We rent handling cells to small manufacturers, a few months at a time. The arms are moved often, taught by newcomers and driven into things.
We need a six-axis industrial robot arm with a small vacuum hand, 1,500 a year.

1. It carries 7 kg, hand included, at 713 mm reach to the wrist centre, and stands a pull of 210 N at the tool face.
2. For picking close in, the wrist centre comes within 250 mm of the shoulder pivot. The waist turns at least 210 degrees each way.
3. Every joint reaches 300 degrees a second. The arm returns to a taught point within 0.05 mm.
4. The hand holds flat parts of up to 0.4 kg at two clear spots 108 mm apart, and sets them down at any heading.
5. The tool face follows ISO 9409-1-31.5-4-M5. Two 4 mm air lines at 5 bar and eight wires for 24 V signals and their supply end near it.
6. Our stands take the foot on four M8 bolts in a 205 mm square. Our tables have two rows of four M8 bolts, 70 mm apart in the row, with the rows 270 to 318 mm apart. On the tables, a replacement arm must sit within 0.1 mm of the old one at the foot.
7. Our controller stands apart, with one 200 V amplifier for each motor, and connects by two plugged cables. No motor cable may show on the arm, and no joint may drop when power fails.
8. If a fault drives a joint to the end of its travel at full speed, the damage stays in a piece that our depot renews with hand tools.
9. Protection is IP40, for dry indoor use.
10. Arm, hand and mounting together weigh 75 kg at most, and can be lifted by a hoist.
11. The maker is an aluminium foundry with a machine shop. Its boring head ends at 100 mm diameter.

The designer's answer:

I start with the joint torques, because they size everything behind them. I number the joints J1 to J6 from the base. With the arm level, the load hangs 798 mm from the shoulder: 713 to the wrist centre and 85 more to the tool face. That is 7 × 9.81 × 0.798 = 55 N m. I estimate the links' own weight at another 82, so J2 holds 137 N m. J3 holds about 56, of which the load makes 7 × 9.81 × 0.458 = 31. At J4 and J5 the lever is only 85 mm and the total about 7.4. J1 lifts nothing, but has to accelerate the arm.

**Folding close in**

The links are 340 mm from shoulder to elbow and 370 mm from elbow to wrist. The simplest layout puts both on one line. With the wrist 250 mm from the shoulder, the forearm's axis would then pass 115 mm from the middle of the upper arm's trunk. Each body is 58 mm deep to its side, so they need 116. They collide at the brief's own limit.

I therefore set the forearm 50 mm off the elbow axis and lean the trunk back, so that its upper end lies 31 mm behind the line of the axes. At the full fold of 156 degrees the distance is 149 mm, and the wrist comes to 197 mm from the shoulder. The straight reach is 340 + √(50² + 370²) = 713 mm.

**Drives**

Every joint gets a 200 V servo with a spring brake and an absolute encoder. Planetary gears with 3 minutes of backlash would lose 0.6 mm at 713 mm, against the 0.05 asked. Strain wave gears have practically none, and bring their own output bearing. They serve five joints. The size 32 unit at J1 is good for 118 N m continuously, which is too little for J2's 137. J2 gets a two-stage cycloidal unit, 81 to 1. A 750 W motor gives 2.39 N m, and 2.39 × 81 × 0.8 = 155 N m at the joint, which I rate at 154.

J3's 400 W motor drives 70 to 1 through a 28 to 32 tooth belt. The gear limits it to 63 N m, against 56 needed. On the elbow axis, motor and gear would be 115 + 52 = 167 mm long, and the fork is 130 mm wide inside. So the motor lies 175 mm down the upper arm, which also leaves the far half of the axis free for cables. J4, J5 and J6 have 100 W motors. J4 gives 21 N m and J5 16.9, both against 7.4.

The J5 and J6 motors lie across the forearm, facing opposite ways. A 100 mm motor in the wrist itself would lengthen the 85 mm lever. J6 is instead turned by a belt, a cross shaft on the J5 axis and a mitre pair. Tilting J5 then turns J6 a little, which the controller has to take out.

J2, J3 and J5 are forks, with the gear on one side and a thin ball bearing on the other. The outer ring is shrunk into the casting. The inner ring slides on its journal against a wave spring, so the fork is never forced to the bearing's width.

**Cables inside**

Power and signals run as two bundles up the J1 bore, through the far shoulder cheek and the drum, then on through J3 and J4. Up to the elbow, the near side is left to gears and belts. J1 twists its cables 240 degrees over 220 mm, or 1,090 degrees a metre, and J4 twists them 160 degrees over 250 mm, or 640. Ordinary hose won't last at that. I order hoses and screened pairs rated for 1,200, and their life is still to be tested.

**Running into the end**

A lug on the turntable and one fixed stop can't allow 210 degrees each way, since they meet within one turn. At J1 the lug takes a loose ring along, whose finger then meets one of two buffers. That gives 240 degrees each way, with the stop one degree beyond.

The J1, J2 and J3 buffers are acetal, each on one M3 screw. At J2, peak torque presses with 460 / 0.085 = 5.4 kN on 203 mm², or 27 MPa, and 37 on the flat between the rounded corners, which leaves the buffer whole. A runaway crushes it. I estimate 170 J at J1 and 24 kN at the end of the blow, so dowels and cast abutments take the force and the screws only hold. The J2 and J3 stop blocks unscrew from under the near covers. J5 lands on rubber pads.

Without a stop, a runaway at J4 would tear the cables that run through it. The 5 mm above its gear's screws is too low for a loose ring like J1's, so J4 stays within one turn: a finger under its flange meets one acetal buffer from both sides, a degree beyond 160 each way. Peak torque presses with 56 / 0.0425 = 1.3 kN on 36 mm², or 37 MPa, and 47 on the flat between the rounded corners. I estimate 11 J for a runaway. It crushes the buffer with 36 × 110 MPa = 4 kN, over 11 / 4 = 2.8 mm of its 18. The buffer plugs a notch in the elbow's near side, and two M3 screws free it from outside.

**Making it**

The six housings are A356, gravity cast in steel dies round sand cores. An upper arm cut from solid would start as a 50 kg block (200 × 180 × 516 mm), and its closed rooms couldn't be reached. Pressure die casting would break the sand cores. The castings have about a degree of draft, 1.5 mm of stock on machined faces, and main walls from 13 mm in the base to 5 mm in the elbow. Seats over 100 mm are circle-milled and gauged, because the boring head ends there. The two J5 seats, 62 and 65 mm, are fine-bored in one set-up so that they line up.

The side covers and the elbow cap are cast 3 mm thick. Motor plates are laser-cut steel with slots for belt tension. Hubs and journals are turned steel, and the cable brackets bent sheet. The buffers are 7 to 16 mm thick, too thick to mould soundly, so they are milled. Motors, gears, belts, bearings, sockets and air fittings are bought.

The foot slips over a round and a diamond pin in a 12 mm aluminium plate, whose slots fit the tables' rows. The hand is built of aluminium plates with two 15 mm cups.

**Assembly and service**

I build from the base outward: J1 drive, shoulder, upper arm, elbow, forearm, wrist. The main bundles go through J1 while the waist is open. Boards, plugs and covers follow. The J3, J5 and J6 belts are reached under side covers, and J4's under the elbow cap. J1's belt is tightened from below, so the arm must come off its plate. Whether that suits the depot is still to be asked.

**Check against the brief**

1. Reach: met, 713 mm. Payload: met on estimated link weights with the load's centre at the tool face, J2 at 137 of 154 N m and J3 at 56 of 63. At 100 mm beyond it J3 needs all 63, so how far out the load may lie has to be worked out from the links' true weights. Pulling down, 210 N asks about 250 N m of J2 (peak 460), 121 of J3 (137) and 19 of J5 (43). Pulling sideways, it asks 168 of J1 (304). These exceed the rated torques, so how long the drives bear it has to be worked out. The castings' strength and stiffness under it are to be tested.
2. Fold: met, 197 mm. Waist: met, 240 degrees.
3. Speed: met; J4 is slowest at 337 degrees a second. Repeatability: to be tested. At 713 mm, 0.05 mm is a quarter of a minute at J2, and the order for its cycloidal gear must yet limit the backlash.
4. Hand: two cups at 60 kPa hold 2 × 177 mm² × 0.06 = 21 N, against 4 N of weight, and sit √(54² + 94²) = 108 mm apart. Met at rest; fast moves are to be tested. Every heading is met, but only just: the outside tool hoses allow J6 half a turn each way, bend on about 17 mm there, and kink beyond. The bare flange turns 360 degrees each way, and the controller's limit must be cut to 180 for this hand.
5. Tool face: met, with four M5 on 31.5 mm and a 40 mm spigot. Air and signals: met, with two 4 mm unions and an eight-pin socket 199 mm behind it. 5 bar loads the hoses to 0.8 MPa, and they tear at about 40.
6. Both mountings: met, with 9 mm holes in a 205 mm square and slots for rows 270 to 318 mm apart. Replacement within 0.1 mm: to be tested. The pins leave 0.055 mm of play at most, and the error of the holes from arm to arm, which must stay within 0.045, adds to that.
7. Two cables, none of the motors' outside: met. Every motor has a brake; holding is to be tested.
8. Crash: to be tested on every joint, once J5's blow on its pads is worked out too. J6 has no end to hit and no cable inside, so a runaway winds up the tool's outside hoses. Each has 7.7 mm² of wall and tears at about 7.7 × 40 = 310 N. At the nozzle's 72 mm that is 22 N m, against J6's peak of 23: too close on a guessed strength, and both may pull at once. Which gives first, hose, fitting or tie mount, has to be worked out. J1's buffers lie under the turntable, so the arm has to be lifted off its base to renew one. That takes more than hand tools, so J1 misses the brief unless the base gets an opening to them or the buyer agrees, who is still to be asked.
9. IP40: to be tested. A 1 mm wire gets as far as the stops through the 1.5 mm gaps beside the drum and the elbow, but is still outside the housings there: the gears and bearings behind are sealed, and the stop blocks fill their windows to 0.05 mm a side. The doubtful places are the 1 mm gaps under the turntable, at J4 and at J5, where the wire must likewise find no way further in. If it does, they need a lip.
10. Mass: met, 68 kg. Hoist: missed. Two M8 threads in the turntable take lifting eyes. Much of the arm's weight lies above them, so it can roll over in the slings. A lifting frame screwed to the shoulder must put the hook's hold above the centre of gravity, with the base on or off; its height has to be worked out, and whether the arm hangs steadily is to be tested.
11. Maker: not shown. No seat over 100 mm needs the boring head, but a trial must prove that circle milling holds IT7, 0.04 mm at 156 mm. Capacity for 1,500 arms, or 19,500 castings, a year is to be worked out. Thick places in the castings are to be cut open at the first pour.

Neither the lifting frame that I ask for under 10 nor the opening to J1's buffers under 8 is in the model that follows. The frame has to be before its release, and so does the opening, unless the buyer agrees to do without it.

design.py (build123d, millimetres) builds the pieces and their assembly, and ends with product, the parts list, where each made piece names the folder of its shop programs. Its other words: bodies: what moves as one, the first standing still; joins: how the copies of a body hold; joints: a tree, each at 0 in the pose drawn; stops: copies that meet at the end of a range; couples: gears, screws, belts and cables; followers: pushed along until they touch; order: each copy with the way it comes from, and how far; show: about six seconds of the product at work; stands: false if it is held, hung or bolted down; mounted: what a wall, door or bench holds; pushed: stays until it is moved on; yearly: how many are made in a year; spec: the ratings, loads, sizes and flows of such a product; drives: what moves each axis; tools: tool points with their payload; harnesses: wires and cables with their ends, holds and runs, cut to length. Part 1 of 5:

FILE: design.py
"""Six-axis industrial arm: 7 kg payload, 713 mm reach, with a vacuum tool.

Each link is drawn as it lies when the arm stands straight up: z along the link, -x to the front,
-y the near side, which carries the drives, and +y the far side, which carries the cables.
"""
import math
from collections import defaultdict, namedtuple
from functools import cache

from build123d import *


# ---------------------------------------------------------------- axes
J2_HEIGHT, ARM_LENGTH, ELBOW_OFFSET, FOREARM_LENGTH, WRIST_LENGTH = 400, 340, 50, 370, 85
POSE = dict(J1=-15.5, J2=17.5, J3=121, J4=0, J5=41.5, J6=-15.5)
RANGE = dict(J1=(-240, 240), J2=(-115, 125), J3=(0, 156), J4=(-160, 160), J5=(-120, 120), J6=(-360, 360))

# ---------------------------------------------------------------- foundry and machine shop
DRAFT = math.tan(math.radians(1))
STOCK, LEAD_IN, SLIP, LARGE_SLIP, TIGHT, UNDERSIZE = 1.5, 0.5, 0.04, 0.1, 0.03, 0.02  # holes for pressed pins are reamed undersize
BASE_WALL, ARM_WALL, WALL, LIGHT_WALL, COVER_WALL = 13, 9, 7, 5, 3
EDGE_BREAK = 0.3  # cut edges that a hand meets are chamfered by so much on the machine, and drawn sharp
SHEET, GASKET_T, GASKET = 1.5, 1, 0.8  # gaskets as cut and as squeezed
PITCH = {3: 0.5, 4: 0.7, 5: 0.8, 6: 1, 8: 1.25}
UNION_M, HAND_SOCKET_M = (10, 1), (8, 0.5)  # fine threads: diameter and pitch
CLEARANCE = {3: 3.4, 4: 4.5, 5: 5.5, 6: 6.6, 8: 9}
COUNTERBORE = {3: 6.5, 4: 8, 5: 10, 6: 11, 8: 20}
FROM_BASE = (Align.CENTER, Align.CENTER, Align.MIN)


def ring(d, count, start=0, about=(0, 0)):
    """Points on a bolt circle."""
    turns = [math.radians(start + 360 * k / count) for k in range(count)]
    return [(about[0] + d / 2 * math.cos(t), about[1] + d / 2 * math.sin(t)) for t in turns]


def polar(r, angle, about=(0, 0)):
    return ring(2 * r, 1, angle, about)[0]


def grid(us, vs):
    return [(u, v) for u in us for v in vs]


def oblong(u0, u1, v0, v1, r):
    """A rectangle with round corners. Outlines are lists of circles (u, v, r), anticlockwise; a hollow has r < 0."""
    return [(u0 + r, v0 + r, r), (u1 - r, v0 + r, r), (u1 - r, v1 - r, r), (u0 + r, v1 - r, r)]


def sector(radii, half, corner, middle=0):
    """Part of a ring, `half` degrees to each side of `middle`, with radial ends and round corners."""
    inner, outer = [[(*polar(r, middle + s * (half - math.degrees(math.asin(corner / r)))), corner) for s in (1, -1)] for r in (radii[0] + corner, radii[1] - corner)]
    return [(0, 0, radii[1]), outer[0], inner[0], (0, 0, -radii[0]), inner[1], outer[1]]


def grown(circles, by):
    return [(u, v, r + by) for u, v, r in circles]


# ---------------------------------------------------------------- bought drives
# J2 has a two-stage cycloidal reducer, the others strain wave gears. The hollow ones are stock units; the rest, and the motors' shaft ends, are built to order.
Reducer = namedtuple("Reducer", "size ratio od flange pcd count m body depth rise out_d out_pcd out_count out_m bore shaft tail grams")
REDUCER = dict(
    J1=Reducer(32, 80, 147, 11, 132, 12, 5, 115, 32.5, 25, 97, 72, 12, 5, 36, 44, 39.5, (3060, 900, 400)),
    J2=Reducer(25, 81, 175, 14, 158, 12, 6, 140, 32, 30, 118, 88, 16, 6, 0, 30, 39, (2800, 3200, 150)),
    J3=Reducer(25, 70, 110, 9, 100, 12, 4, 88, 5, 47, 76, 57, 12, 5, 0, 14, 19, (1300, 500, 250)),
    J4=Reducer(20, 50, 95, 8, 84, 12, 3, 74, 25.5, 19, 62, 46, 8, 4, 21, 26, 31.5, (938, 276, 120)),
    J5=Reducer(17, 80, 80, 6, 73, 8, 3, 62, 0, 26, 50, 24.5, 10, 4, 0, 8, 8.5, (300, 150, 50)),
    J6=Reducer(14, 50, 67, 8, 0, 4, 4, 48, 8, 27, 56, 48, 8, 3, 0, 8, 36, (380, 160, 50)))
HOLLOW_INPUT = dict(J1=(54, 45, 4, 4.5), J4=(33, 27, 3, 4.5))  # pilot, bolt circle, thread and its depth for the pulley
OUTPUT_PROUD, UNIT_GAP = 4, 0.3
O_RING_BORE, CORD, GROOVE_W, GROOVE_H = dict(Flange=143, Hub=40), 2, 2.8, 1.5  # on the fixed faces of the J2 grease room
# Lengths are with brake and encoder. J1 takes the flat frame, to stand in the base. Where no finger would reach a socket, the motor has leads and no plug.
Servo = namedtuple("Servo", "name watts square flange pilot pcd m shaft shoulder reach length socket plug grams")
MINI_FIT, MICRO_FIT, ENCODER_PLUG = ("Mini-Fit 2x3", 14.2, 10, 9.5), ("Micro-Fit 2x3", 10.3, 7.3, 6.5), ("JST GH 6", 9.2, 4.6, 3.5)
SMALL_SERVO = Servo("Servo 100 W", 100, 40, 6, 30, 46, 4, 8, 5, 12.5, 100, 56, MICRO_FIT, 650)
SERVO = dict(J1=Servo("Flat servo 750 W", 750, 90, 8, 80, 100, 6, 19, 9.5, 28, 112, 64, MINI_FIT, 3400),
             J2=Servo("Servo 750 W", 750, 80, 8, 70, 90, 6, 19, 3.2, 24, 126, 49, None, 3400),
             J3=Servo("Servo 400 W", 400, 60, 6, 50, 70, 5, 14, 15.5, 28, 115, 84, MICRO_FIT, 1700),
             J4=SMALL_SERVO, J5=SMALL_SERVO, J6=SMALL_SERVO._replace(name="J6 servo 100 W", plug=None))
KEY, KEY_L, COLLAR = {8: 2, 14: 5, 19: 6}, 8, 3  # DIN 6885 keys by shaft; a shaft's shoulder is so much larger than its seat
END_SCREW, END_WASHER = {8: 3, 14: 5, 19: 5}, {3: (3.2, 12, 1), 5: (5.3, 25, 1.5)}
Belt = namedtuple("Belt", "pitch width driven driver teeth")
BELT = dict(J1=Belt(5, 16, 40, 40, 70), J3=Belt(5, 10, 32, 28, 100), J4=Belt(3, 6, 40, 20, 52), J5=Belt(3, 6, 40, 40, 124), J6=Belt(3, 6, 24, 24, 78))
Tooth = namedtuple("Tooth", "back land floor depth tip flange")  # back and land from the pitch line; the groove's floor and depth, the tooth's tip radius, the flange
TOOTH, FLANK_ANGLE = {3: Tooth(0.6, 0.2, 1.65, 1, 0.2, 0.5), 5: Tooth(0.9, 0.6, 2.7, 1.1, 0.5, 1)}, 25  # AT3 and AT5, ISO 17396
MITRE_TEETH, MITRE_MODULE, MITRE_FACE, MITRE_BACK, MITRE_HUB, MITRE_SCREW_Z = 20, 1, 4, 20, 16, 16


def pitch_radius(pitch, teeth):
    return pitch * teeth / (2 * math.pi)


def centres(belt):
    """The distance between a belt's pulleys."""
    r1, r2 = pitch_radius(belt.pitch, belt.driven), pitch_radius(belt.pitch, belt.driver)
    runs = belt.pitch * belt.teeth - math.pi * (r1 + r2)
    c = runs / 2
    for _ in range(8):
        a = math.asin((r1 - r2) / c)
        c = (runs - 2 * a * (r1 - r2)) / (2 * math.cos(a))
    return c


# ---------------------------------------------------------------- base: origin in the mounting face
MOUNT_X, MOUNT_Y, MOUNT_T = 240, 350, 12
TABLE_SLOTS, SLOT_TRAVEL, FOOT_STOPS = grid((-105, -35, 35, 105), (-147, 147)), 24, grid((-88, 88), [-128.6])  # the screws in the slots belong to the cell's table
FOOT, FOOT_T, FOOT_R = 245, 19, 20
FOOT_HOLES = grid((-102.5, 102.5), (-102.5, 102.5))
FOOT_DATUM, FOOT_DATUM_H, BLOCK_HOLES = -122, 9, grid([102], (-67, 67))
# The foot slips over a round pin and a diamond pin, whose narrow lands leave 0.12 for the error of the pitch
FOOT_DOWEL, DIAMOND_LAND, FOOT_DOWELS = (8, 20), 1.5, [(-78, -106), (78, 106)]
SILL_Z, SILL_MOUNTS = 10, grid([112], (-47, 47))
BARREL_R, BASE_TOP, SKIRT_R, SKIRT_TOP = 110, 228, 119, 40
BLOCK_Y, BLOCK_X, BLOCK_TOP, REAR_X, REAR_TOP = 78, 114, 221, 127, 194
J1_SEAT, DECK_T, LEDGE_Z, SUMP_Z, SUMP_D = 191, 10, 130, 5.5, 206
J1_PLATE_T, J1_BELT_Z = 6, 143
J1_PLATE_SCREWS = grid((25, 50), (-51, 51))
LEDGE_ENDS = J1_PLATE_SCREWS[1::2]
BOTTOM_T, BOTTOM_SCREWS = 3, ring(194, 6, 30)
FRAME_SCREWS, BASE_EARTHS, BOX_EARTH = grid((-67, 67), (32, 170)), [(-67, 88), (67, 88), (-67, 66)], (64, 100)
BOX_X, BOX_T, BOX_BOTTOM, BOX_EAVE, BOX_RIDGE = 215, SHEET, 3, 125, (140, 191)
BOX_SCREWS = [(138, 17), (138, 178)]
LID, LID_WINDOW, LID_SCREWS = oblong(-71, 71, -44, 44, 3), oblong(-57, 57, -34, 34, 6), grid((-65, 65), (-37, 37))  # from the middle of the box's slope
FRAME_X, FRAME_Y, FRAME_Z, FRAME_WINDOW = 144, BLOCK_Y - BOX_T, (7.5, 184), oblong(-59, 59, 14, 90, 8)
SOCKETS, SOCKET_D, SOCKET_BACK, SOCKET_HOLES = [(-44, 48), (44, 48)], 32, 14, grid((-15.5, 15.5), (-15.5, 15.5))
AIR_INLETS = [(-11, 24), (11, 24)]
BOARD_W, BOARD_H, BOARD_T, BOARD_Z, BOARD_LIFT = 116, 66, 1.6, 130, 8
BOARD_HOLES, CELL_HOLDERS, HOLDER_HOLES = grid((-53, 53), (-28, 28)), grid([6.5], (19, 0, -19)), [(-2.75, -6), (-49.25, 6)]

# ---------------------------------------------------------------- shoulder: origin on J2
TABLE_BOTTOM, TABLE_CROWN, TABLE_ROOF_R = -171, -136, 230
CHEEK = [(0, 0, 100), (0, -96, 68)]
CHEEK_IN, CHEEK_OUT, HEEL_X, HEEL_Y, HEEL_Z = 77.5, 111, 72, 104, -151
CHEEK_FLOOR, HUB_D, HUB_FLANGE_D, HUB_FLANGE_T, HUB_PCD = 88, 133, 154, 6, 143
HUB_SCREWS, JOURNAL_SCREWS, TUBE_SCREWS = ring(HUB_PCD, 16), ring(HUB_PCD, 6), ring(48, 3)
J1_OUT = J1_SEAT + REDUCER["J1"].rise - J2_HEIGHT
WELL_FLOOR, WELL_D = J1_OUT + 9, 86
J1_TUBE_D, J1_TUBE_WALL, J1_TUBE_ROOT = REDUCER["J1"].bore - 2.3, 2, 1.2  # the cable tube, and the radius under its flange
WAIST_Z, WAIST = -134, oblong(-48, 48, -62, 62, 6)
DUCT_FLOOR, WAIST_MOUNTS, WAIST_NOTCH = TABLE_BOTTOM + WALL, grid((-9, 9), [50]), oblong(-24, 24, 20, 58, 6)
WAIST_SCREWS, EYE_BOLTS, DIMPLE_Z = grid((-38, 38), (-54, 54)), [(68, 56), (-68, -56)], -151  # the eyes stand so far from the cheeks that their rings can turn
J2_PIN, CHEEK_TOP_HOLE, BOSS_R = (76, 73), (0, -92), REDUCER["J1"].out_d / 2 + 5
CHEEK_EARTH, POCKET_Y = (-30, -100), CHEEK_IN + WALL + 1
SHOULDER_CROWN, SHOULDER_BOSS_R, SHOULDER_BOSS_H = [(36, 16), (100, 12.5), (168, 7)], 29, 23
NIPPLE_HOLE, PLUG_SEAT_D, NIPPLE_Y = 20, 25, 123
SHOULDER_COVER_SCREWS = grid((-15, 15), (-82, 82))

# ---------------------------------------------------------------- upper arm: origin on J2
DRUM_R, DRUM_Y = 100, 76
BACK_LEAN, BACK_TOP, BACK_TOP_R = 4, 162, 58  # the back leaves the drum at a tangent and leans forward; the hatch is measured along it
CRANK = 12.2  # from J3 down, the side covers slant back from the line of the axes
FORK_IN, FORK_OUT, FORK_R, FORK_TAIL_R = 65, 90, 76, 58
FORK_FLOOR, J3_PLATE_T, J3_BELT_Y = 73, 6, 95
J3_CENTRES = centres(BELT["J3"])
J2_OUT, J2_MOTOR_Y, BULKHEAD_T = -75.5, -3, 10
J2_SEAT = J2_OUT + REDUCER["J2"].rise
J2_BEARING, J3_BEARING, J5_BEARING, SHAFT_BEARING = (130, 156, 13), (80, 100, 10), (50, 65, 7), (8, 19, 6)
J2_SEAL, DRAIN_DEPTH, DRUM_MOUTH = (30, 42, 5), 8, 187
# A far bearing's outer ring is shrunk into the warmed casting, with retaining compound: its seat is 0.04 to 0.06% under size, which leaves a C4 bearing play.
# Its inner ring slides on a g6 seat, and a wave spring keeps both on the bore's shoulder; the journal finds its line before it is tightened
RING_GRIP = {J2_BEARING: 0.09, J3_BEARING: 0.06, J5_BEARING: 0.025, SHAFT_BEARING: 0.015}
RING_PLAY, JOURNAL_FLOAT, WAVE_H, WAVE_FREE, WAVE_T, WAVE_W = 0.02, 0.2, 1, 1.8, 0.4, 1.35
J3_PILOT, J3_FLANGE_D, J3_FLANGE_T, J3_PCD = 83, 102, 5, 93
ARM_COVER = [(0, 0, FORK_R), (0, -J3_CENTRES, FORK_TAIL_R)]  # across and along the cover, from J3
ARM_COVER_H, ARM_CROWN_R = 20, 420
ARM_COVER_SCREWS = [(0, 66), (64, -14), (-64, -14), (52, -129), (-52, -129), (0, -223)]
ARM_COVER_PADS = [((-15, 56), (15, 56), 19), ((49, -79), (46, -109), 16), ((-49, -79), (-46, -109), 16)]
J3_PLATE_SCREWS = grid((-39, 39), (-10, 22))  # from the motor's axis
HATCH, HATCH_WINDOW, HATCH_SEAT = oblong(-59, 59, 29, 149, 4), oblong(-39, 39, 47, 133, 10), DRUM_R - SHEET - GASKET  # it lies flush
HATCH_SCREWS = grid((-53, 53), (35, 143))
J3_PIN, J3_STOP_HOLES = (84, 327), [(57, 272), (42, 268), (8, 260)]
JUNCTION_W, JUNCTION_H, JUNCTION_AT, JUNCTION_Y = 62, 40, (11, -104), 79
JUNCTION_HOLES = grid((-27, 27), (-16, 16))
ARM_EARTHS, POCKET_MOUNTS, BACK_MOUNTS = [(0, -205), (42, -66)], [(-40, -52), (14, -178)], [(46, 59), (22, 38)]

# ---------------------------------------------------------------- elbow: origin on J3
ELBOW_R, ELBOW_Y, NECK_X, NECK_Y, NECK_END = 76, 63.5, 58, 56, 170
CAP_R = ELBOW_OFFSET + NECK_X
CAP_FRONT, CAP_HEEL, CAP_CENTRE, HEEL_ANGLE = 103, -68, 6, 199
CAP_REAR_SCREWS, CAP_TOP_SCREWS, CAP_LUG = [(-47, -48), (-47, 48)], [(-47, 80), (47, 80)], 4
HEEL_SEAT, HEEL_HOLES = -58.5, [(-15, -57), (15, -57)]
J4_AXIS = (ELBOW_OFFSET, 0)
J3_OUT, J4_SEAT, J4_BELT_Z, SMALL_PLATE_T = -35, 155, 108, 4
J4_PLATE_SCREWS = grid((16, 36), (-29, 29))  # from the J4 axis
CUP_D, ELBOW_EARTH = REDUCER["J3"].body + 2, (89, -40)

# ---------------------------------------------------------------- forearm: origin on J4, abreast of J3
J4_FLANGE_Z, ROOT_Z, ROOT_END, ROOT_PILOT = 171, 181, 188, 62
J4_OUT = J4_SEAT + REDUCER["J4"].rise
ROOT_SCREWS = grid((-20, 0, 20), (-50, 50))
TINE_IN, TINE_OUT, TINE_R, NOSE_R, NOSE_Z = 35, 46, 45, 50, 269
TINE_FLOOR, MOTOR_SEAT, WRIST_BELT_Y, TINE_PAD_Z, FOREARM_EARTH = 40, 42, 51, 329, (-8, 201)
MOTOR_Z = {j: FOREARM_LENGTH - centres(BELT[j]) for j in ("J5", "J6")}
WRIST_PLATE_SCREWS = grid((-28, 28), (-10, 4))  # from the motor's axis
FOREARM_COVER_H, FOREARM_CROWN_R, FOREARM_CROWN_Z = 18, 1700, 303
FOREARM_COVER_SCREWS = [*grid((-35, 35), (195, 312)), (0, FOREARM_LENGTH + REDUCER["J5"].pcd / 2)]
FOREARM_COVER_PADS = [(-32, 275), (32, 275)]
FOREARM_COVER_END, FOREARM_COVER_LAP = ROOT_END + 0.5, 1.5  # a lip inside the cover's open end laps the root flange, outboard of its screws
J5_MARK = oblong(-49, -42, 309, 319, 2)  # a boss for the origin mark
VALVE_SEAT, VALVE_H, VALVE_Y, VALVE_Z = -47, 15, 33, (190, 256)
VALVE_SCREWS = grid((-28, 28), (197, 238))
VALVE_PORTS, VALVE_PORT_X, UNION_THREAD = (-16, 0, 16), -54.5, 8

# ---------------------------------------------------------------- wrist: origin at the wrist centre
WRIST_R, WRIST_Y, WRIST_FACE = 36, 34, 44
J6_SCREWS = grid((-29, 29), (-27, 27))
J5_OUT, J5_WEB, SLEEVE_D, SLEEVE_PCD, SLEEVE_Y = -20, 4.5, 32, 41, (21, 46)
J6_OUT = WRIST_FACE + REDUCER["J6"].rise
FLANGE_D, FLANGE_Z = 68, (69, 78)
ISO_SPIGOT, ISO_RECESS, ISO_PCD, ISO_DOWEL = 40, 20, 31.5, 5  # ISO 9409-1-31.5-4-M5

# ---------------------------------------------------------------- tool: origin in the flange's face
TOOL_X, TOOL_Y, TOOL_PLATE_T, TOOL_FRAME_H, TOOL_FRAME_T, NOZZLE_PLATE_T = 64, 60, 12, 98, 8, 10
TOOL_SCREWS = grid((-24, 24), (-26, 26))
TOOL_BACK_T, TOOL_BACK_H, TOOL_BACK_SCREWS = 3, 70, [(y, TOOL_FRAME_H / 2) for _, y in TOOL_SCREWS[:2]]
BACK_SPARES, FRAME_SPARE = grid((-16, 0), [44]), (25.5, TOOL_FRAME_H / 2)  # screws for a sensor's bracket and a cable clip
TOOL_PILOT, NOZZLE_AT, FILTER_AT = 3, (0, -72), (-54, 22)
FRAME_TOP = TOOL_PLATE_T - TOOL_PILOT
NOZZLE_Z = FRAME_TOP + TOOL_FRAME_H

# ---------------------------------------------------------------- cable brackets
BRACKET_W, BRACKET_REACH, BRACKET_TAIL, BRACKET_SHORT, BRACKET_LONG, TIE_Y, TIE_END = 28, 14, 5, 24, 56, 5, 7
BRACKET_HOLES = [(0, s * REDUCER["J4"].out_pcd / 2 * math.sin(math.pi / 8)) for s in (-1, 1)]
PAD_T, J2_BRACKET_R, ARM_BRACKET_X, J3_BRACKET_R, J4_BRACKET_X = 1, 70, -18, 45, -31
TIE_MOUNT_D, TIE_MOUNT_H, TIE_STUD, TIE_TAP, JOURNAL_MOUNTS = 12, 6.5, 5, 6.5, grid((65, -65), [-22])
WRIST_BUNDLE_R, ELBOW_POST_Z = 5.2, -48  # a post in the elbow holds the wrist's bundle on the J4 axis
ELBOW_POST_X = ELBOW_OFFSET - WRIST_BUNDLE_R - TIE_MOUNT_H

# ---------------------------------------------------------------- end stops, a degree past the controller's limits
# J1, J2 and J3 run onto acetal buffers. A drive's peak torque leaves them whole (27 MPa at most); a runaway with 7 kg at full reach and speed
# upsets one at 110 MPa, and it is then renewed with its screw:
#   J1  170 J  136 mm2   9 of 24 mm    6 degrees    24 kN at the end
#   J2  208 J  203 mm2   3.5 of 12 mm  2.4 degrees  32 kN; the arm's own spring of 30 kN m/rad takes 120 J of it
#   J3   66 J  131 mm2   3.8 of 12 mm  3.5 degrees  21 kN
OVERRUN, STOP_PAD, STOP_DOWEL, DOWEL_ANGLE, DOWEL_SOCKET = 1, (14, 18, 3), (10, 24), 15, 10.1
Buffer = namedtuple("Buffer", "radii span height screw")  # the span is in degrees
BUFFER = dict(J1=Buffer((79, 95), 16, 10, "Screw M3x14"), J2=Buffer((78, 92.5), 8, 16, "Screw M3x20"), J3=Buffer((56, 68.5), 11, 12, "Screw M3x16"))
BUFFER_CORNER, BUFFER_SINK, POCKET_CORNER = 2, 3.5, 4.5
# J1 turns more than once: a lug under the turntable takes the finger of a loose ring along, until its lower half meets one of two buffers in the base.
STOP_RING_R, STOP_RING_W, STOP_RING_T, STOP_RING_PLAY, FINGER_HALF = BOSS_R + 0.3, 18, 19, 0.8, 14
STOP_RING_Z, THRUST_WASHER_Z, THRUST_WASHER_D = TABLE_BOTTOM - STOP_RING_PLAY - STOP_RING_T, J1_OUT - OUTPUT_PROUD, 117
LUG_AT, LUG_R, LUG_HALF, LUG_SCREW_ANGLE, LUG_T, LUG_SEAT = 180, (74, 95), 21, 5, 10, 3.5
DOG_SWING = 180 - LUG_HALF - FINGER_HALF
J1_BUFFER_AT = RANGE["J1"][1] + OVERRUN - DOG_SWING + FINGER_HALF + BUFFER["J1"].span / 2  # to each side of the rear
J1_BUFFER_Z, ABUTMENT_SPAN = J2_HEIGHT + STOP_RING_Z - 1.5, 16
# J2 and J3: a steel block plugs a window in the near cheek and carries a buffer on each side of its tongue. It unscrews from under the cover, and the link is free.
# Tongue, plug, screws and ears reach so many degrees to each side; the ears lie on `seat`, and the tongue starts at `root`.
StopBlock = namedtuple("StopBlock", "axis at tongue plug screws ears seat root")
STOP_BLOCK = dict(J2=StopBlock((0, 0), 140, 8, 18, 24, 29, -97, 1 - CHEEK_IN), J3=StopBlock((0, ARM_LENGTH), 54, 8, 21, 29, 36, -80, -FORK_IN))
EAR_T, PLUG_MARGIN = 8, 0.5
# J2's buffers meet the ends of a segment that is dowelled to the reducer's flange; the flange's screws are sunk, so that the tongue passes over them.
SEGMENT_AT, SEGMENT_R, SEGMENT_T, J2_SCREW_SEAT = STOP_BLOCK["J2"].at + 180 - sum(RANGE["J2"]) / 2, (71, 93), 15, 7.5
# J3's meet the ends of a track in the elbow's side.
TRACK_AT, TRACK_R, TRACK_DEPTH = STOP_BLOCK["J3"].at - sum(RANGE["J3"]) / 2, (52, 71), 12
SWEEP = {j: (RANGE[j][1] - RANGE[j][0]) / 2 + OVERRUN + block.tongue + BUFFER[j].span for j, block in STOP_BLOCK.items()}  # half the arc that the buffers need
# J4: a finger under its flange meets an acetal buffer from both sides. The buffer plugs a notch in the elbow's near side, and unscrews from outside.
# Peak torque presses it with 37 MPa; a runaway of 11 J upsets 2.8 of its 18 mm with 4 kN. It is drawn from `at`, on the J4 axis and level with the reducer's flange.
J4_FINGER_R, J4_FINGER_HALF, J4_FINGER_H = (38, 47), 7, 4.5
J4_BUFFER_SEAT, J4_BUFFER_AT = 1 - NECK_Y, (ELBOW_OFFSET, J4_SEAT + REDUCER["J4"].flange)
J4_BUFFER_HALF = 180 - RANGE["J4"][1] - OVERRUN - J4_FINGER_HALF
J4_TONGUE, J4_NOTCH = [[(-7, 3.3, 3), (7, 3.3, 3), (9.5, top - 0.5, 0.5), (-9.5, top - 0.5, 0.5)] for top in (7.5, 20)]
J4_EARS, J4_EAR_T, J4_BUFFER_SCREWS = oblong(-26, 26, -6, 7, 3), 5, grid((-20, 20), [0.5])
# J5: the wrist's side lands on one of two pads on the forearm's nose.
J5_STOP = RANGE["J5"][1] + OVERRUN
NOSE_FLAT = (FOREARM_LENGTH - NOSE_Z) * math.sin(math.radians(J5_STOP)) - WRIST_R - STOP_PAD[2]

# ---------------------------------------------------------------- origins: a setting pin passes both links at 0, and at J3_ORIGIN on J3
ORIGIN_PIN, J6_ORIGIN_PIN, J3_ORIGIN = 6, 3, 125
J1_PIN, J4_PIN, J5_PIN, J6_PIN = (-103, 0), (36, 50), polar(39, 60), (-31, 0)


# ================================================================ outlines and machining
class Side(namedtuple("Side", "way level")):
    """A face that looks along `way`, such as "-Y". Its points have the two other coordinates, in the order x, y, z."""

    @property
    def normal(self):
        return Vector(*(float(self.way[0] + "1") * (a == self.way[1]) for a in "XYZ"))

    @property
    def plane(self):
        return dict(X=Plane.YZ.offset(self.level), Y=Plane.XZ.offset(-self.level), Z=Plane.XY.offset(self.level))[self.way[1]]

    def out(self, by):
        return Side(self.way, self.level + float(self.way[0] + "1") * by)

    def at(self, *points):
        return [Plane(self.plane.from_local_coords(p), self.plane.x_dir, self.normal).location for p in points]


Flat = namedtuple("Flat", "side outline rise island", defaults=[STOCK, None])  # a face milled from `rise` above it
Bore = namedtuple("Bore", "side at d depth fit", defaults=[False])  # a fit is held to IT7, and has a lead-in
Drill = namedtuple("Drill", "side points d depth reamed", defaults=[False])
Tap = namedtuple("Tap", "side points m depth fine", defaults=[None])  # `fine` is the pitch, if not coarse
Spot = namedtuple("Spot", "side points d rise")  # a counterbore or spot face, whose floor is `side`
Groove = namedtuple("Groove", "side path width depth")  # round-ended, between two points


def arcs(circles, grow=0):
    """Start, middle and end of each arc of the line that runs taut round the circles."""
    circles = grown(circles, grow)
    normals = [math.atan2(b[1] - a[1], b[0] - a[0]) - math.acos(round((a[2] - b[2]) / math.dist(a[:2], b[:2]), 13)) for a, b in zip(circles, circles[1:] + circles[:1])]
    found = []
    for k, (u, v, r) in enumerate(circles):
        sweep = (normals[k] - normals[k - 1]) % math.tau - math.tau * (r < 0)
        found.append([(u + r * math.cos(normals[k - 1] + f * sweep), v + r * math.sin(normals[k - 1] + f * sweep)) for f in (0, 0.5, 1)])
    return found


def outline(circles, grow=0):
    with BuildSketch() as sketch:
        if len(circles) == 1:
            with Locations(circles[0][:2]):
                Circle(circles[0][2] + grow)
        else:
            corners = arcs(circles, grow)
            with BuildLine():
                for before, corner in zip(corners[-1:] + corners, corners):
                    if math.dist(before[2], corner[0]) > 1e-6:
                        Line(before[2], corner[0])
                    ThreePointArc(*corner)
            make_face()
    return sketch.sketch.face()


def prism(circles, axis, start, end, grow=0, draft=0, edge=0, both_edges=False):
    """An outline drawn along an axis. It has its size at `end`, is wider by the draft at `start`, and `edge` rounds the end."""
    first, last = Side("+" + axis, start), Side("+" + axis, end)
    way = first.normal * math.copysign(1, end - start)
    with BuildPart() as body:
        if draft:
            loft([first.plane * outline(circles, grow + draft * abs(end - start)), last.plane * outline(circles, grow)], ruled=True)
        else:
            extrude(first.plane * outline(circles, grow), abs(end - start), dir=way)
        if edge:
            rims = body.edges().group_by(Axis((0, 0, 0), way))
            fillet(rims[-1] + rims[0] if both_edges else rims[-1], edge)
    return body.part


def turned(profile, corner=0):
    """A profile (r, z) revolved about z."""
    with BuildPart() as body:
        with BuildSketch(Plane.XZ) as section:
            Polygon(*profile, align=None)
            if corner:
                fillet([v for v in section.vertices() if v.X > 0], corner)
        revolve(axis=Axis.Z)
    return body.part


def about_y(profile, at=(0, 0), corner=0):
    """A profile (r, y) revolved about a line along y."""
    return Side("+Y", 0).at(at)[0] * turned(profile, corner)


def tap_drill(cut):
    """Diameter and full depth of the hole under a thread."""
    pitch = cut.fine or PITCH[cut.m]
    return round(cut.m - pitch + 0.01, 1), cut.depth + 2 * pitch


def drill_point(d):
    return d / 2 * math.tan(math.radians(20))


def slot(path, width):
    return outline([(*end, width / 2) for end in path])


def cutters(cut):
    """The room that a machined feature takes."""
    if isinstance(cut, Groove):
        with BuildPart() as track:
            extrude(cut.side.plane * slot(cut.path, cut.width), cut.depth, dir=-cut.side.normal)
        return [track.part]
    if isinstance(cut, Flat):
        face = outline(cut.outline) - outline(cut.island) if cut.island else outline(cut.outline)
        with BuildPart() as flat:
            extrude(cut.side.plane * face, cut.rise + 0.5, dir=cut.side.normal)
        return [flat.part]
    if isinstance(cut, Bore):
        r, lead = cut.d / 2, LEAD_IN * cut.fit
        profile = [(0, -cut.depth), (r, -cut.depth), *([(r, -lead)] if lead else []), (r + lead, 0), (0, 0)]
    elif isinstance(cut, Spot):
        profile = [(0, 0), (cut.d / 2, 0), (cut.d / 2, cut.rise), (0, cut.rise)]
    elif isinstance(cut, Drill):
        profile = [(0, -cut.depth - drill_point(cut.d)), (cut.d / 2, -cut.depth), (cut.d / 2, 1), (0, 1)]
    else:
        d, depth = tap_drill(cut)
        profile = [(0, -depth - drill_point(d)), (d / 2, -depth), (d / 2, -cut.depth), (cut.m / 2, -cut.depth), (cut.m / 2, 1), (0, 1)]
    hole = turned(profile)
    return [at * hole for at in cut.side.at(*([cut.at] if isinstance(cut, Bore) else cut.points))]


def machine(cuts):
    """Takes faces, bores and holes, in this order, off the piece that is being built."""
    for kinds in (Flat, Bore, (Spot, Groove), (Drill, Tap)):
        if rooms := [room for cut in cuts if isinstance(cut, kinds) for room in cutters(cut)]:
            add(rooms, mode=Mode.SUBTRACT)


def casting(outside, rooms, cuts):
    """A housing: its outside, less what the cores leave free, less what is machined."""
    with BuildPart() as piece:
        add(outside)
        for room in rooms:
            add(room, mode=Mode.SUBTRACT)
        machine(cuts)
    return piece.part


def sides(level):
    """The near and the far face, `level` from the middle."""
    return [Side("-Y", -level), Side("+Y", level)]


def shifted(points, by):
    return [(p[0] + by[0], p[1] + by[1], *p[2:]) for p in points]


def swung(points, angle):
    c, s = math.cos(math.radians(angle)), math.sin(math.radians(angle))
    return [(p[0] * c - p[1] * s, p[0] * s + p[1] * c, *p[2:]) for p in points]


def on_fork(points, along=0):
    """From the side cover's coordinates to the upper arm's x and z."""
    return shifted(swung(shifted(points, (0, along)), CRANK), (0, ARM_LENGTH))


def flange_holes(joint, about=(0, 0)):
    unit = REDUCER[joint]
    return ring(unit.pcd, unit.count, SEGMENT_AT - 30 if joint == "J2" else 90, about) if unit.pcd else J6_SCREWS


def output_holes(joint):
    unit = REDUCER[joint]
    return ring(unit.out_pcd, unit.out_count, 180 / unit.out_count)


def bearing_seat(sizes):
    return sizes[1] - RING_GRIP[sizes]


def either_side(r, angle, middle=0):
    return [polar(r, middle + s * angle) for s in (1, -1)]


def buffer_radius(joint):
    return sum(BUFFER[joint].radii) / 2


def block_outline(joint, half):
    return grown(sector(BUFFER[joint].radii, half, POCKET_CORNER - PLUG_MARGIN), PLUG_MARGIN)


def on_cheek(joint, points):
    """From a stop block's coordinates to its link's x and z."""
    return shifted(swung(points, STOP_BLOCK[joint].at), STOP_BLOCK[joint].axis)


def block_pad(joint):
    """The cast seat of a stop block, which runs into the cheek's rim."""
    block, (inner, outer) = STOP_BLOCK[joint], BUFFER[joint].radii
    return prism(on_cheek(joint, sector((inner - STOCK, outer + 6), block.ears, 3)), "Y", block.root, block.seat - STOCK)


def block_seat(joint, inside, rim):
    """Seat, window and threads for a stop block, in a cheek that reaches from `inside` to `rim`."""
    block = STOP_BLOCK[joint]
    seat, wall = Side("-Y", block.seat), -block.seat - inside
    return [Flat(seat, on_cheek(joint, grown(block_outline(joint, block.ears + 3), STOCK)), rim + block.seat),
            Flat(seat.out(-wall - 0.5), on_cheek(joint, grown(block_outline(joint, block.plug), LARGE_SLIP / 2)), wall + 0.5),
            Tap(seat, on_cheek(joint, either_side(buffer_radius(joint), block.screws)), 6, wall + 2)]


LUG_SCREWS, LUG_DOWELS = [either_side(sum(LUG_R) / 2, angle) for angle in (LUG_SCREW_ANGLE, DOWEL_ANGLE)]
SEGMENT_DOWELS = either_side(REDUCER["J2"].pcd / 2, DOWEL_ANGLE)

# Each reducer's grease inlet and vent, in its own coordinates. J1 and J4 are reached through plugged holes, J3 and J5 under the near covers.
# J2 is fed through its hub, and J6 shares the grease of the wrist's gear room
PORT_Z, PORT_DEPTH, PLUG_WALL = dict(J1=-24, J4=-18), 6, 2 * COVER_WALL
GREASE_PORTS = dict(J1=[(Side("+Y", 56.5), (0, PORT_Z["J1"])), (Side("-X", -56.5), (0, PORT_Z["J1"]))],
                    J3=[(Side("-Z", -REDUCER["J3"].depth), (x, 0)) for x in (37, -37)],
                    J4=[(Side("+Y", 36), (0, PORT_Z["J4"])), (Side("+X", 36), (0, PORT_Z["J4"]))],
                    J5=[(Side("-Z", 0), (x, 0)) for x in (27, -27)])
J1_ACCESS = [(side, (0, J1_SEAT + PORT_Z["J1"])) for side in (Side("+Y", 102.8), Side("-X", -102.8))]
J4_ACCESS = [(Side("+Y", NECK_Y - 1), (ELBOW_OFFSET, J4_SEAT + PORT_Z["J4"])), (Side("+X", CAP_R - 1), (0, J4_SEAT + PORT_Z["J4"]))]


def access_holes(places, rise):
    return [cut for side, at in places for cut in (Spot(side, [at], PLUG_SEAT_D, rise), Drill(side, [at], NIPPLE_HOLE, PLUG_WALL + 1.5))]


# ================================================================ base
PRINT = 20  # cores reach so far out of a casting
ABUTMENT_AT, ABUTMENT_TOP = J1_BUFFER_AT + (BUFFER["J1"].span + ABUTMENT_SPAN) / 2, J1_BUFFER_Z + BUFFER["J1"].height
TROUGH = 74, BARREL_R - BASE_WALL + STOCK  # the mill's way between reducer and wall


@cache
def base_outside():
    with BuildPart() as base:
        add(prism(oblong(-FOOT / 2, FOOT / 2, -FOOT / 2, FOOT / 2, FOOT_R), "Z", -STOCK, FOOT_T, draft=2 * DRAFT, edge=3))
        add(prism(oblong(-50, 50, -FOOT / 2 - 2, FOOT / 2 + 2, 3), "Z", -STOCK, FOOT_T - 4, draft=2 * DRAFT))
        add(turned([(0, 0), (SKIRT_R + 1, 0), (SKIRT_R, SKIRT_TOP), (BARREL_R + 2, SKIRT_TOP + 7), (BARREL_R - 5, SKIRT_TOP + 40), (0, SKIRT_TOP + 40)], 6))
        add(prism([(0, 0, BARREL_R)], "Z", 0, BASE_TOP + STOCK, draft=0.7 * DRAFT))
        add(prism(oblong(40, BLOCK_X, -BLOCK_Y + 1, BLOCK_Y - 1, 4), "Z", 100, BLOCK_TOP, draft=0.7 * DRAFT, edge=2))
        add(prism(oblong(40, REAR_X + STOCK, -BLOCK_Y, BLOCK_Y, 3), "Z", -STOCK, REAR_TOP, draft=0.7 * DRAFT))
        split(bisect_by=Plane.YZ.offset(REAR_X), keep=Keep.BOTTOM)
    return base.part


@cache
def base_rooms():
    inside, under, hole = BARREL_R - BASE_WALL, J1_SEAT - DECK_T, REDUCER["J1"].body / 2 - 2
    with BuildPart() as room:
        add(turned([(0, -PRINT), (90, -PRINT), (90, 11), (inside + 8, 11), (inside + 8, 32), (inside + 1, 44), (inside, under), (hole, under),
                    (hole, J1_SEAT + STOCK), (74.5, J1_SEAT + STOCK), (79.5, J1_SEAT - 2), (inside, J1_SEAT - 2), (inside, BASE_TOP + PRINT), (0, BASE_TOP + PRINT)], 3))
        add(prism(oblong(-BLOCK_Y + BASE_WALL, BLOCK_Y - BASE_WALL, 12, under - 1, 6), "X", 50, REAR_X - 11, edge=4))
        add(prism(oblong(-60, 60, 10, under - 3, 6), "X", 60, REAR_X + PRINT))
        add(prism(oblong(40, BLOCK_X - 9, 10 - BLOCK_Y, BLOCK_Y - 10, 6), "Z", J1_SEAT + 2, BLOCK_TOP - 9, edge=3))
        for s in (-1, 1):  # ledges for the motor plate
            add(prism(oblong(10, 62, *sorted((s * 42, s * 115)), 8), "Z", LEDGE_Z + 1, LEDGE_Z + 10, edge=3), mode=Mode.SUBTRACT)
            add(prism([(x, s * y, 6) for x, y in LEDGE_ENDS], "Z", LEDGE_Z - STOCK, LEDGE_Z + 2), mode=Mode.SUBTRACT)
        for s in (-1, 1):  # a ledge for each buffer, and the abutment behind it
            radii = BUFFER["J1"].radii[0], BARREL_R
            add(prism(sector(radii, (BUFFER["J1"].span + ABUTMENT_SPAN) / 2 + 1, 3, s * (J1_BUFFER_AT + ABUTMENT_SPAN / 2)), "Z", under + 5, J1_BUFFER_Z + STOCK), mode=Mode.SUBTRACT)
            add(prism(sector(radii, ABUTMENT_SPAN / 2 + 1, 3, s * ABUTMENT_AT), "Z", J1_BUFFER_Z, ABUTMENT_TOP + STOCK), mode=Mode.SUBTRACT)
    return [room.part]


BASE_CUTS = [
    Flat(Side("-Z", 0), oblong(-135, 145, -135, 135, 26), island=[(0, 0, 80)]),
    Bore(Side("-Z", 0), (0, 0), SUMP_D + 1, SUMP_Z),
    Tap(Side("-Z", SUMP_Z), BOTTOM_SCREWS, 4, 8),
    *[Flat(Side("-Z", LEDGE_Z), [(x, s * y, 7) for x, y in LEDGE_ENDS]) for s in (-1, 1)],
    Tap(Side("-Z", LEDGE_Z), J1_PLATE_SCREWS, 5, 12),
    *[Flat(Side("-Z", FOOT_DATUM_H), oblong(x - 26, x + 26, FOOT_DATUM - 20, FOOT_DATUM, 9), FOOT_DATUM_H) for x, _ in FOOT_STOPS],  # reference edges
    Drill(Side("-Z", 0), FOOT_DOWELS, FOOT_DOWEL[0], 12, True),
    Tap(Side("-Z", 0), SILL_MOUNTS, 4, SILL_Z + 2),
    Flat(Side("+Z", BASE_TOP), [(0, 0, BARREL_R + 6)], island=[(0, 0, BARREL_R - BASE_WALL - 5)]),
    Flat(Side("+Z", J1_SEAT), [(0, 0, 78)], island=[(0, 0, 52)]),
    *[Flat(Side("+Z", level), sector(TROUGH, span / 2 + 4, POCKET_CORNER, s * middle), BASE_TOP - level)
      for level, span, middle in ((ABUTMENT_TOP, ABUTMENT_SPAN, ABUTMENT_AT), (J1_BUFFER_Z, BUFFER["J1"].span, J1_BUFFER_AT - 4)) for s in (-1, 1)],
    Drill(Side("+Z", BASE_TOP), [J1_PIN], ORIGIN_PIN, 8, True),
    Tap(Side("+Z", BLOCK_TOP), BLOCK_HOLES, 5, 5),  # for the user's cable clips
    Bore(Side("+Z", J1_SEAT), (0, 0), REDUCER["J1"].body, DECK_T + 1, fit=True),
    Tap(Side("+Z", J1_SEAT), flange_holes("J1"), 5, DECK_T + 2),
    Spot(Side("+Z", FOOT_T - 1), FOOT_HOLES, COUNTERBORE[8], 2),
    Tap(Side("+Z", FOOT_T), [(70, -112)], 4, 8),  # for the site's earth lead
    Drill(Side("-Z", 0), FOOT_HOLES, CLEARANCE[8], FOOT_T - 0.5),
    *access_holes(J1_ACCESS, 9),
    Tap(Side("+Z", J1_BUFFER_Z), either_side(buffer_radius("J1"), J1_BUFFER_AT), 3, 9),
    Drill(Side("-Y", -BARREL_R), [(0, BASE_TOP - 3.5)], 3, 1),  # origin mark
    Tap(Side("+X", REAR_X), FRAME_SCREWS + BASE_EARTHS, 4, 8)]


def make_base():
    return casting(base_outside(), base_rooms(), BASE_CUTS)


# ================================================================ shoulder
def table_roof(inset=0):
    return prism([(0, TABLE_CROWN - TABLE_ROOF_R, TABLE_ROOF_R - inset)], "Y", -130, 130)


@cache
def shoulder_outside():
    with BuildPart() as shoulder:
        add(prism([(0, 0, BARREL_R)], "Z", TABLE_BOTTOM - STOCK, TABLE_CROWN + 5))
        add(table_roof(), mode=Mode.INTERSECT)
        fillet([e for e in shoulder.edges() if e.bounding_box().min.Z > TABLE_BOTTOM + 1], 2)
        add(prism([(0, 0, BOSS_R + STOCK)], "Z", J1_OUT - 3 - STOCK, TABLE_BOTTOM + 5))
        add(prism(WAIST, "Z", TABLE_CROWN - 12, WAIST_Z + STOCK, grow=1))
        for x, y in EYE_BOLTS:
            add(prism([(x, y, 13)], "Z", WAIST_Z, DIMPLE_Z + STOCK, edge=2), mode=Mode.SUBTRACT)
        for s in (-1, 1):
            add(prism(CHEEK, "Y", s * CHEEK_IN, s * (CHEEK_OUT + STOCK), draft=DRAFT))
            add(prism(oblong(-HEEL_X, HEEL_X, HEEL_Z, -40, 4), "Y", s * CHEEK_IN, s * HEEL_Y, draft=DRAFT, edge=2))
        add(prism([(88, 30, 4), (*J2_PIN, 7), (35, 86, 4)], "Y", -CHEEK_IN, -92, draft=DRAFT, edge=1.5))  # lug for the origin pin
    return shoulder.part


@cache
def shoulder_rooms():
    with BuildPart() as duct:
        add(prism([(0, 0, BARREL_R - WALL)], "Z", DUCT_FLOOR, TABLE_CROWN, edge=3, both_edges=True))
        add(prism(oblong(-45, 45, DUCT_FLOOR - 1, WAIST_Z - 10, 6), "Y", -120, 120), mode=Mode.INTERSECT)
        add(prism([(0, 0, WELL_D / 2 + 1)], "Z", WAIST_Z + PRINT, WELL_FLOOR + STOCK, edge=1.5))
        add(prism(WAIST_NOTCH, "Z", WAIST_Z + PRINT, DUCT_FLOOR + 5))  # the trunks are tied through here
        add(prism([(0, 0, 15)], "Z", J1_OUT - 2 * PRINT, WELL_FLOOR + 5))
        add(prism([(78, -151, 7.5), (92.5, -136.5, 7.5)], "X", -20, 20))  # eases the cables' bend into the cheek
        for s in (-1, 1):
            with BuildPart(mode=Mode.PRIVATE) as pocket:
                add(prism(CHEEK, "Y", s * (CHEEK_OUT + PRINT), s * POCKET_Y, grow=-WALL, edge=3))
                add(prism([(0, 0, HUB_FLANGE_D / 2 + 0.5)], "Y", s * CHEEK_IN, s * (CHEEK_FLOOR + STOCK)), mode=Mode.SUBTRACT)
                for x, z in SHOULDER_COVER_SCREWS:
                    add(prism([(x, z, 5), (x, z + (14 if z > 0 else -4), 5)], "Y", s * CHEEK_IN, s * (CHEEK_OUT + STOCK)), mode=Mode.SUBTRACT)
                if s < 0:
                    add(block_pad("J2"), mode=Mode.SUBTRACT)
            add(pocket.part)
    with BuildPart() as hollows:  # under the turntable, before and behind the duct
        add(prism([(0, 0, BARREL_R - WALL - 1)], "Z", TABLE_BOTTOM - PRINT, TABLE_CROWN))
        add(table_roof(WALL + 1), mode=Mode.INTERSECT)
        Box(2 * 54.5, 300, 600, mode=Mode.SUBTRACT)
        for x, y in EYE_BOLTS:
            add(prism([(x, y, 10), (0.75 * x, y, 10)], "Z", TABLE_CROWN, TABLE_BOTTOM - STOCK), mode=Mode.SUBTRACT)
        add(prism(sector((LUG_R[0], BARREL_R), LUG_HALF + 2, 4, LUG_AT), "Z", TABLE_CROWN, TABLE_BOTTOM - STOCK), mode=Mode.SUBTRACT)
    return [duct.part, hollows.part]


SHOULDER_CUTS = [
    Flat(Side("-Z", TABLE_BOTTOM), [(0, 0, BARREL_R + 3)], TABLE_BOTTOM - J1_OUT + 3 + STOCK, [(0, 0, BOSS_R)]),
    Flat(Side("-Z", J1_OUT - 3), [(0, 0, 58)], island=[(0, 0, 10)]),
    Bore(Side("-Z", J1_OUT - 3), (0, 0), REDUCER["J1"].out_d, 3, fit=True),
    Bore(Side("-Z", J1_OUT), (0, 0), REDUCER["J1"].bore - 2, 12, fit=True),
    Drill(Side("-Z", J1_OUT), output_holes("J1"), CLEARANCE[5], 12),
    Tap(Side("-Z", J1_OUT), TUBE_SCREWS, 3, 12),
    Tap(Side("-Z", TABLE_BOTTOM), swung(LUG_SCREWS, LUG_AT), 6, 12),
    Drill(Side("-Z", TABLE_BOTTOM), swung(LUG_DOWELS, LUG_AT), DOWEL_SOCKET, STOP_DOWEL[1] - LUG_T + 1),
    Drill(Side("-Z", TABLE_BOTTOM), [J1_PIN], ORIGIN_PIN, 14, True),
    Flat(Side("+Z", WAIST_Z), oblong(-56, 56, -66, 66, 9)),
    Bore(Side("+Z", WELL_FLOOR + 4), (0, 0), WELL_D, 4),
    Bore(Side("+Z", WELL_FLOOR), (0, 0), J1_TUBE_D + 2 * J1_TUBE_ROOT + 0.4, J1_TUBE_ROOT),  # clears the root of the cable tube
    Tap(Side("+Z", WAIST_Z), WAIST_SCREWS, 4, 7.5),
    *[Flat(Side("+Z", DIMPLE_Z), [(*at, 10.5)]) for at in EYE_BOLTS],
    Tap(Side("+Z", DIMPLE_Z), EYE_BOLTS, 8, 15),  # for lifting eyes DIN 580 M8: collar 20, ring 36
    Flat(Side("+Z", DRUM_R - 0.5), oblong(-18, 18, -CHEEK_OUT + 4, -CHEEK_IN + 10, 7)),
    Tap(Side("+Z", DRUM_R - 0.5), [CHEEK_TOP_HOLE], 4, 3.5),  # for the user's cable clip
    Drill(Side("-Y", -BARREL_R), [(0, TABLE_BOTTOM + 3.5)], 3, 1),  # origin mark
    *[cut for rim, floor, rise in zip(sides(CHEEK_OUT), sides(CHEEK_FLOOR), (-STOP_BLOCK["J2"].seat - CHEEK_FLOOR, 2)) for cut in (
        Flat(rim, [(x, z, r + 4) for x, z, r in CHEEK]),
        Bore(floor.out(rise), (0, 0), HUB_FLANGE_D + 2, rise),
        Bore(floor, (0, 0), HUB_D, 11, fit=True),
        Tap(floor, HUB_SCREWS if floor.level < 0 else JOURNAL_SCREWS, 5, 12.5),
        Tap(rim, SHOULDER_COVER_SCREWS, 3, 9))],
    *block_seat("J2", CHEEK_IN, CHEEK_OUT),
    Tap(Side("+Y", POCKET_Y), [CHEEK_EARTH], 4, 10),
    Drill(Side("-Y", -92), [J2_PIN], ORIGIN_PIN, 16, True),
    *[Tap(heel, grid((8 - HEEL_X, HEEL_X - 8), [HEEL_Z + 8]), 6, 10) for heel in sides(HEEL_Y)],  # for the transport brackets
    *[Tap(Side(way, s * HEEL_X), [(y, -104) for y in (-98, -84, 84, 98)], 5, 5.5) for way, s in (("+X", 1), ("-X", -1))],
    Tap(Side("+Z", DUCT_FLOOR), WAIST_MOUNTS, 4, TIE_TAP)]


def make_shoulder():
    return casting(shoulder_outside(), shoulder_rooms(), SHOULDER_CUTS)


def shoulder_dome(inset):
    """A shallow crown round a flat boss on J2."""
    crown = [(r, z - inset) for r, z in SHOULDER_CROWN]
    boss = [crown[0], (SHOULDER_BOSS_R - inset, SHOULDER_BOSS_H - 2 * inset), (0, SHOULDER_BOSS_H - 2 * inset), (0, -10), (crown[2][0], -10), crown[2]]
    with BuildPart() as dome:
        with BuildSketch(Plane.YZ) as section:
            with BuildLine():
                ThreePointArc(*crown)
                Polyline(*boss)
            make_face()
            fillet([v for v in section.vertices() if 0 < v.X < 50], 2.5)
        revolve(axis=Axis.Z)
        add(prism(CHEEK, "Z", -STOCK - inset, 30, grow=-inset - 1.5, draft=3 * DRAFT), mode=Mode.INTERSECT)
        fillet([e for e in dome.edges() if min((e @ 0).Z, (e @ 1).Z) > 1 and (e @ 0).length > 60 and (e @ 1).length > 60], 4.5 - inset)
    return dome.part


@cache
def shoulder_cover_rooms():
    with BuildPart() as room:
        add(shoulder_dome(COVER_WALL))
        for x, y in SHOULDER_COVER_SCREWS:
            add(prism([(x, y, 5)], "Z", 20, -STOCK, draft=3 * DRAFT), mode=Mode.SUBTRACT)
    return [room.part]


SHOULDER_COVER_SEAT = 9

SHOULDER_COVER_CUTS = [
    Flat(Side("-Z", 0), [(x, y, r + 4) for x, y, r in CHEEK]),
    Flat(Side("+Z", 12.7), [(x, y, 6.5) for x, y in SHOULDER_COVER_SCREWS if y > 0], 2),
    Spot(Side("+Z", SHOULDER_COVER_SEAT), SHOULDER_COVER_SCREWS, COUNTERBORE[3], 6),
    Drill(Side("-Z", 0), SHOULDER_COVER_SCREWS, CLEARANCE[3], SHOULDER_COVER_SEAT + 0.5),
    Drill(Side("+Z", SHOULDER_BOSS_H), [(0, 0)], NIPPLE_HOLE, 8)]


def make_shoulder_cover():
    return casting(shoulder_dome(0), shoulder_cover_rooms(), SHOULDER_COVER_CUTS)


# ================================================================ upper arm
J3_AXIS = (0, ARM_LENGTH)
JUNCTION_SCREWS = on_fork(shifted(JUNCTION_HOLES, JUNCTION_AT))
TRUNK = [(0, 0, DRUM_R), *swung([(DRUM_R - BACK_TOP_R, BACK_TOP, BACK_TOP_R)], BACK_LEAN), (-76, 124, -42)]
BACK = Rot(0, -BACK_LEAN, 0)


@cache
def upper_arm_outside():
    with BuildPart() as arm:
        for s in (-1, 1):
            add(prism(TRUNK, "Y", 0, s * DRUM_Y, draft=0.7 * DRAFT, edge=3))
        for s in (-1, 1):
            add(prism(on_fork(ARM_COVER), "Y", s * FORK_IN, s * (FORK_OUT + STOCK), draft=DRAFT))
        add(prism([(76, 290, 5), (84, 322, 8), (89, 348, 3), (66, 348, 3)], "Y", -FORK_IN, -FORK_OUT - STOCK, draft=DRAFT))  # lug for the origin pin
    return arm.part


@cache
def upper_arm_rooms():
    unit, floor = REDUCER["J2"], J2_MOTOR_Y - BULKHEAD_T
    with BuildPart() as room:
        add(prism(TRUNK, "Y", -DRUM_Y + WALL + 1, DRUM_Y - WALL - 1, grow=-ARM_WALL, edge=4, both_edges=True))
        add(about_y([(0, -90), (DRUM_R - 2, -90), (DRUM_R - 2, J2_SEAT + 9), (88, J2_SEAT + 19), (77, J2_SEAT + 23), (77, J2_MOTOR_Y - 7), (71, J2_MOTOR_Y - 1),
                     (58, J2_MOTOR_Y - 1), (54, J2_MOTOR_Y + STOCK), (0, J2_MOTOR_Y + STOCK)], corner=3), mode=Mode.SUBTRACT)
        add(prism([(0, 0, J2_BEARING[1] / 2 + WALL)], "Y", 90, DRUM_Y - J2_BEARING[2] - 4, edge=3), mode=Mode.SUBTRACT)
        add(prism([(0, 0, J2_BEARING[1] / 2 - 4)], "Y", 40, DRUM_Y + PRINT))
        add(about_y([(0, -DRUM_Y - PRINT), (DRUM_MOUTH / 2 - 2, -DRUM_Y - PRINT), (DRUM_MOUTH / 2 - 2, J2_SEAT - STOCK), (unit.body / 2 - 2, J2_SEAT - STOCK),
                     (unit.body / 2 - 2, floor - STOCK), (J2_SEAL[1] / 2 - 3, floor - STOCK), (J2_SEAL[1] / 2 - 3, 5), (0, 5)]))
        add(BACK * prism(HATCH_WINDOW, "X", DRUM_R - ARM_WALL - 3, DRUM_R + PRINT))
        add(BACK * prism(HATCH, "X", HATCH_SEAT, DRUM_R + PRINT, grow=1))  # the print leaves a flat seat for the hatch
        add(prism(on_fork(oblong(-32, 32, -34, 34, 6), -J3_CENTRES), "Y", -80, -55))  # the J3 motor goes in here
        for x0, x1 in ((-49, -29), (24, 44)):  # cable ways
            add(prism(on_fork(oblong(x0, x1, -20, 22, 6), -J3_CENTRES), "Y", 55, 80))
        for s in (-1, 1):
            with BuildPart(mode=Mode.PRIVATE) as pocket:
                add(prism(on_fork(ARM_COVER), "Y", s * (FORK_OUT + PRINT), s * (FORK_FLOOR + STOCK), grow=-6, edge=2))
                for x, z in on_fork(ARM_COVER_SCREWS):
                    add(prism([(x, z, 6)], "Y", s * FORK_IN, s * (FORK_OUT + STOCK)), mode=Mode.SUBTRACT)
                for x, z in JUNCTION_SCREWS * (s > 0):
                    add(prism([(x, z, 3.5)], "Y", FORK_IN, JUNCTION_Y + STOCK), mode=Mode.SUBTRACT)
                for x, z in on_fork(ARM_EARTHS) * (s > 0):
                    add(prism([(x, z, 5.5)], "Y", FORK_IN, JUNCTION_Y + STOCK), mode=Mode.SUBTRACT)
                if s < 0:
                    add(block_pad("J3"), mode=Mode.SUBTRACT)
            add(pocket.part)
        add(prism([(*J3_AXIS, REDUCER["J3"].body / 2 - 2)], "Y", -80, -50))
        add(prism([(*J3_AXIS, J3_BEARING[0] / 2 - 2)], "Y", 50, 80))
    return [room.part]


DRAIN = Side("-X", -DRUM_R), [(J2_SEAT + DRAIN_DEPTH, 0)]
ARM_BRACKET_SCREWS = on_fork(shifted(BRACKET_HOLES, (ARM_BRACKET_X, 0)), -J3_CENTRES)
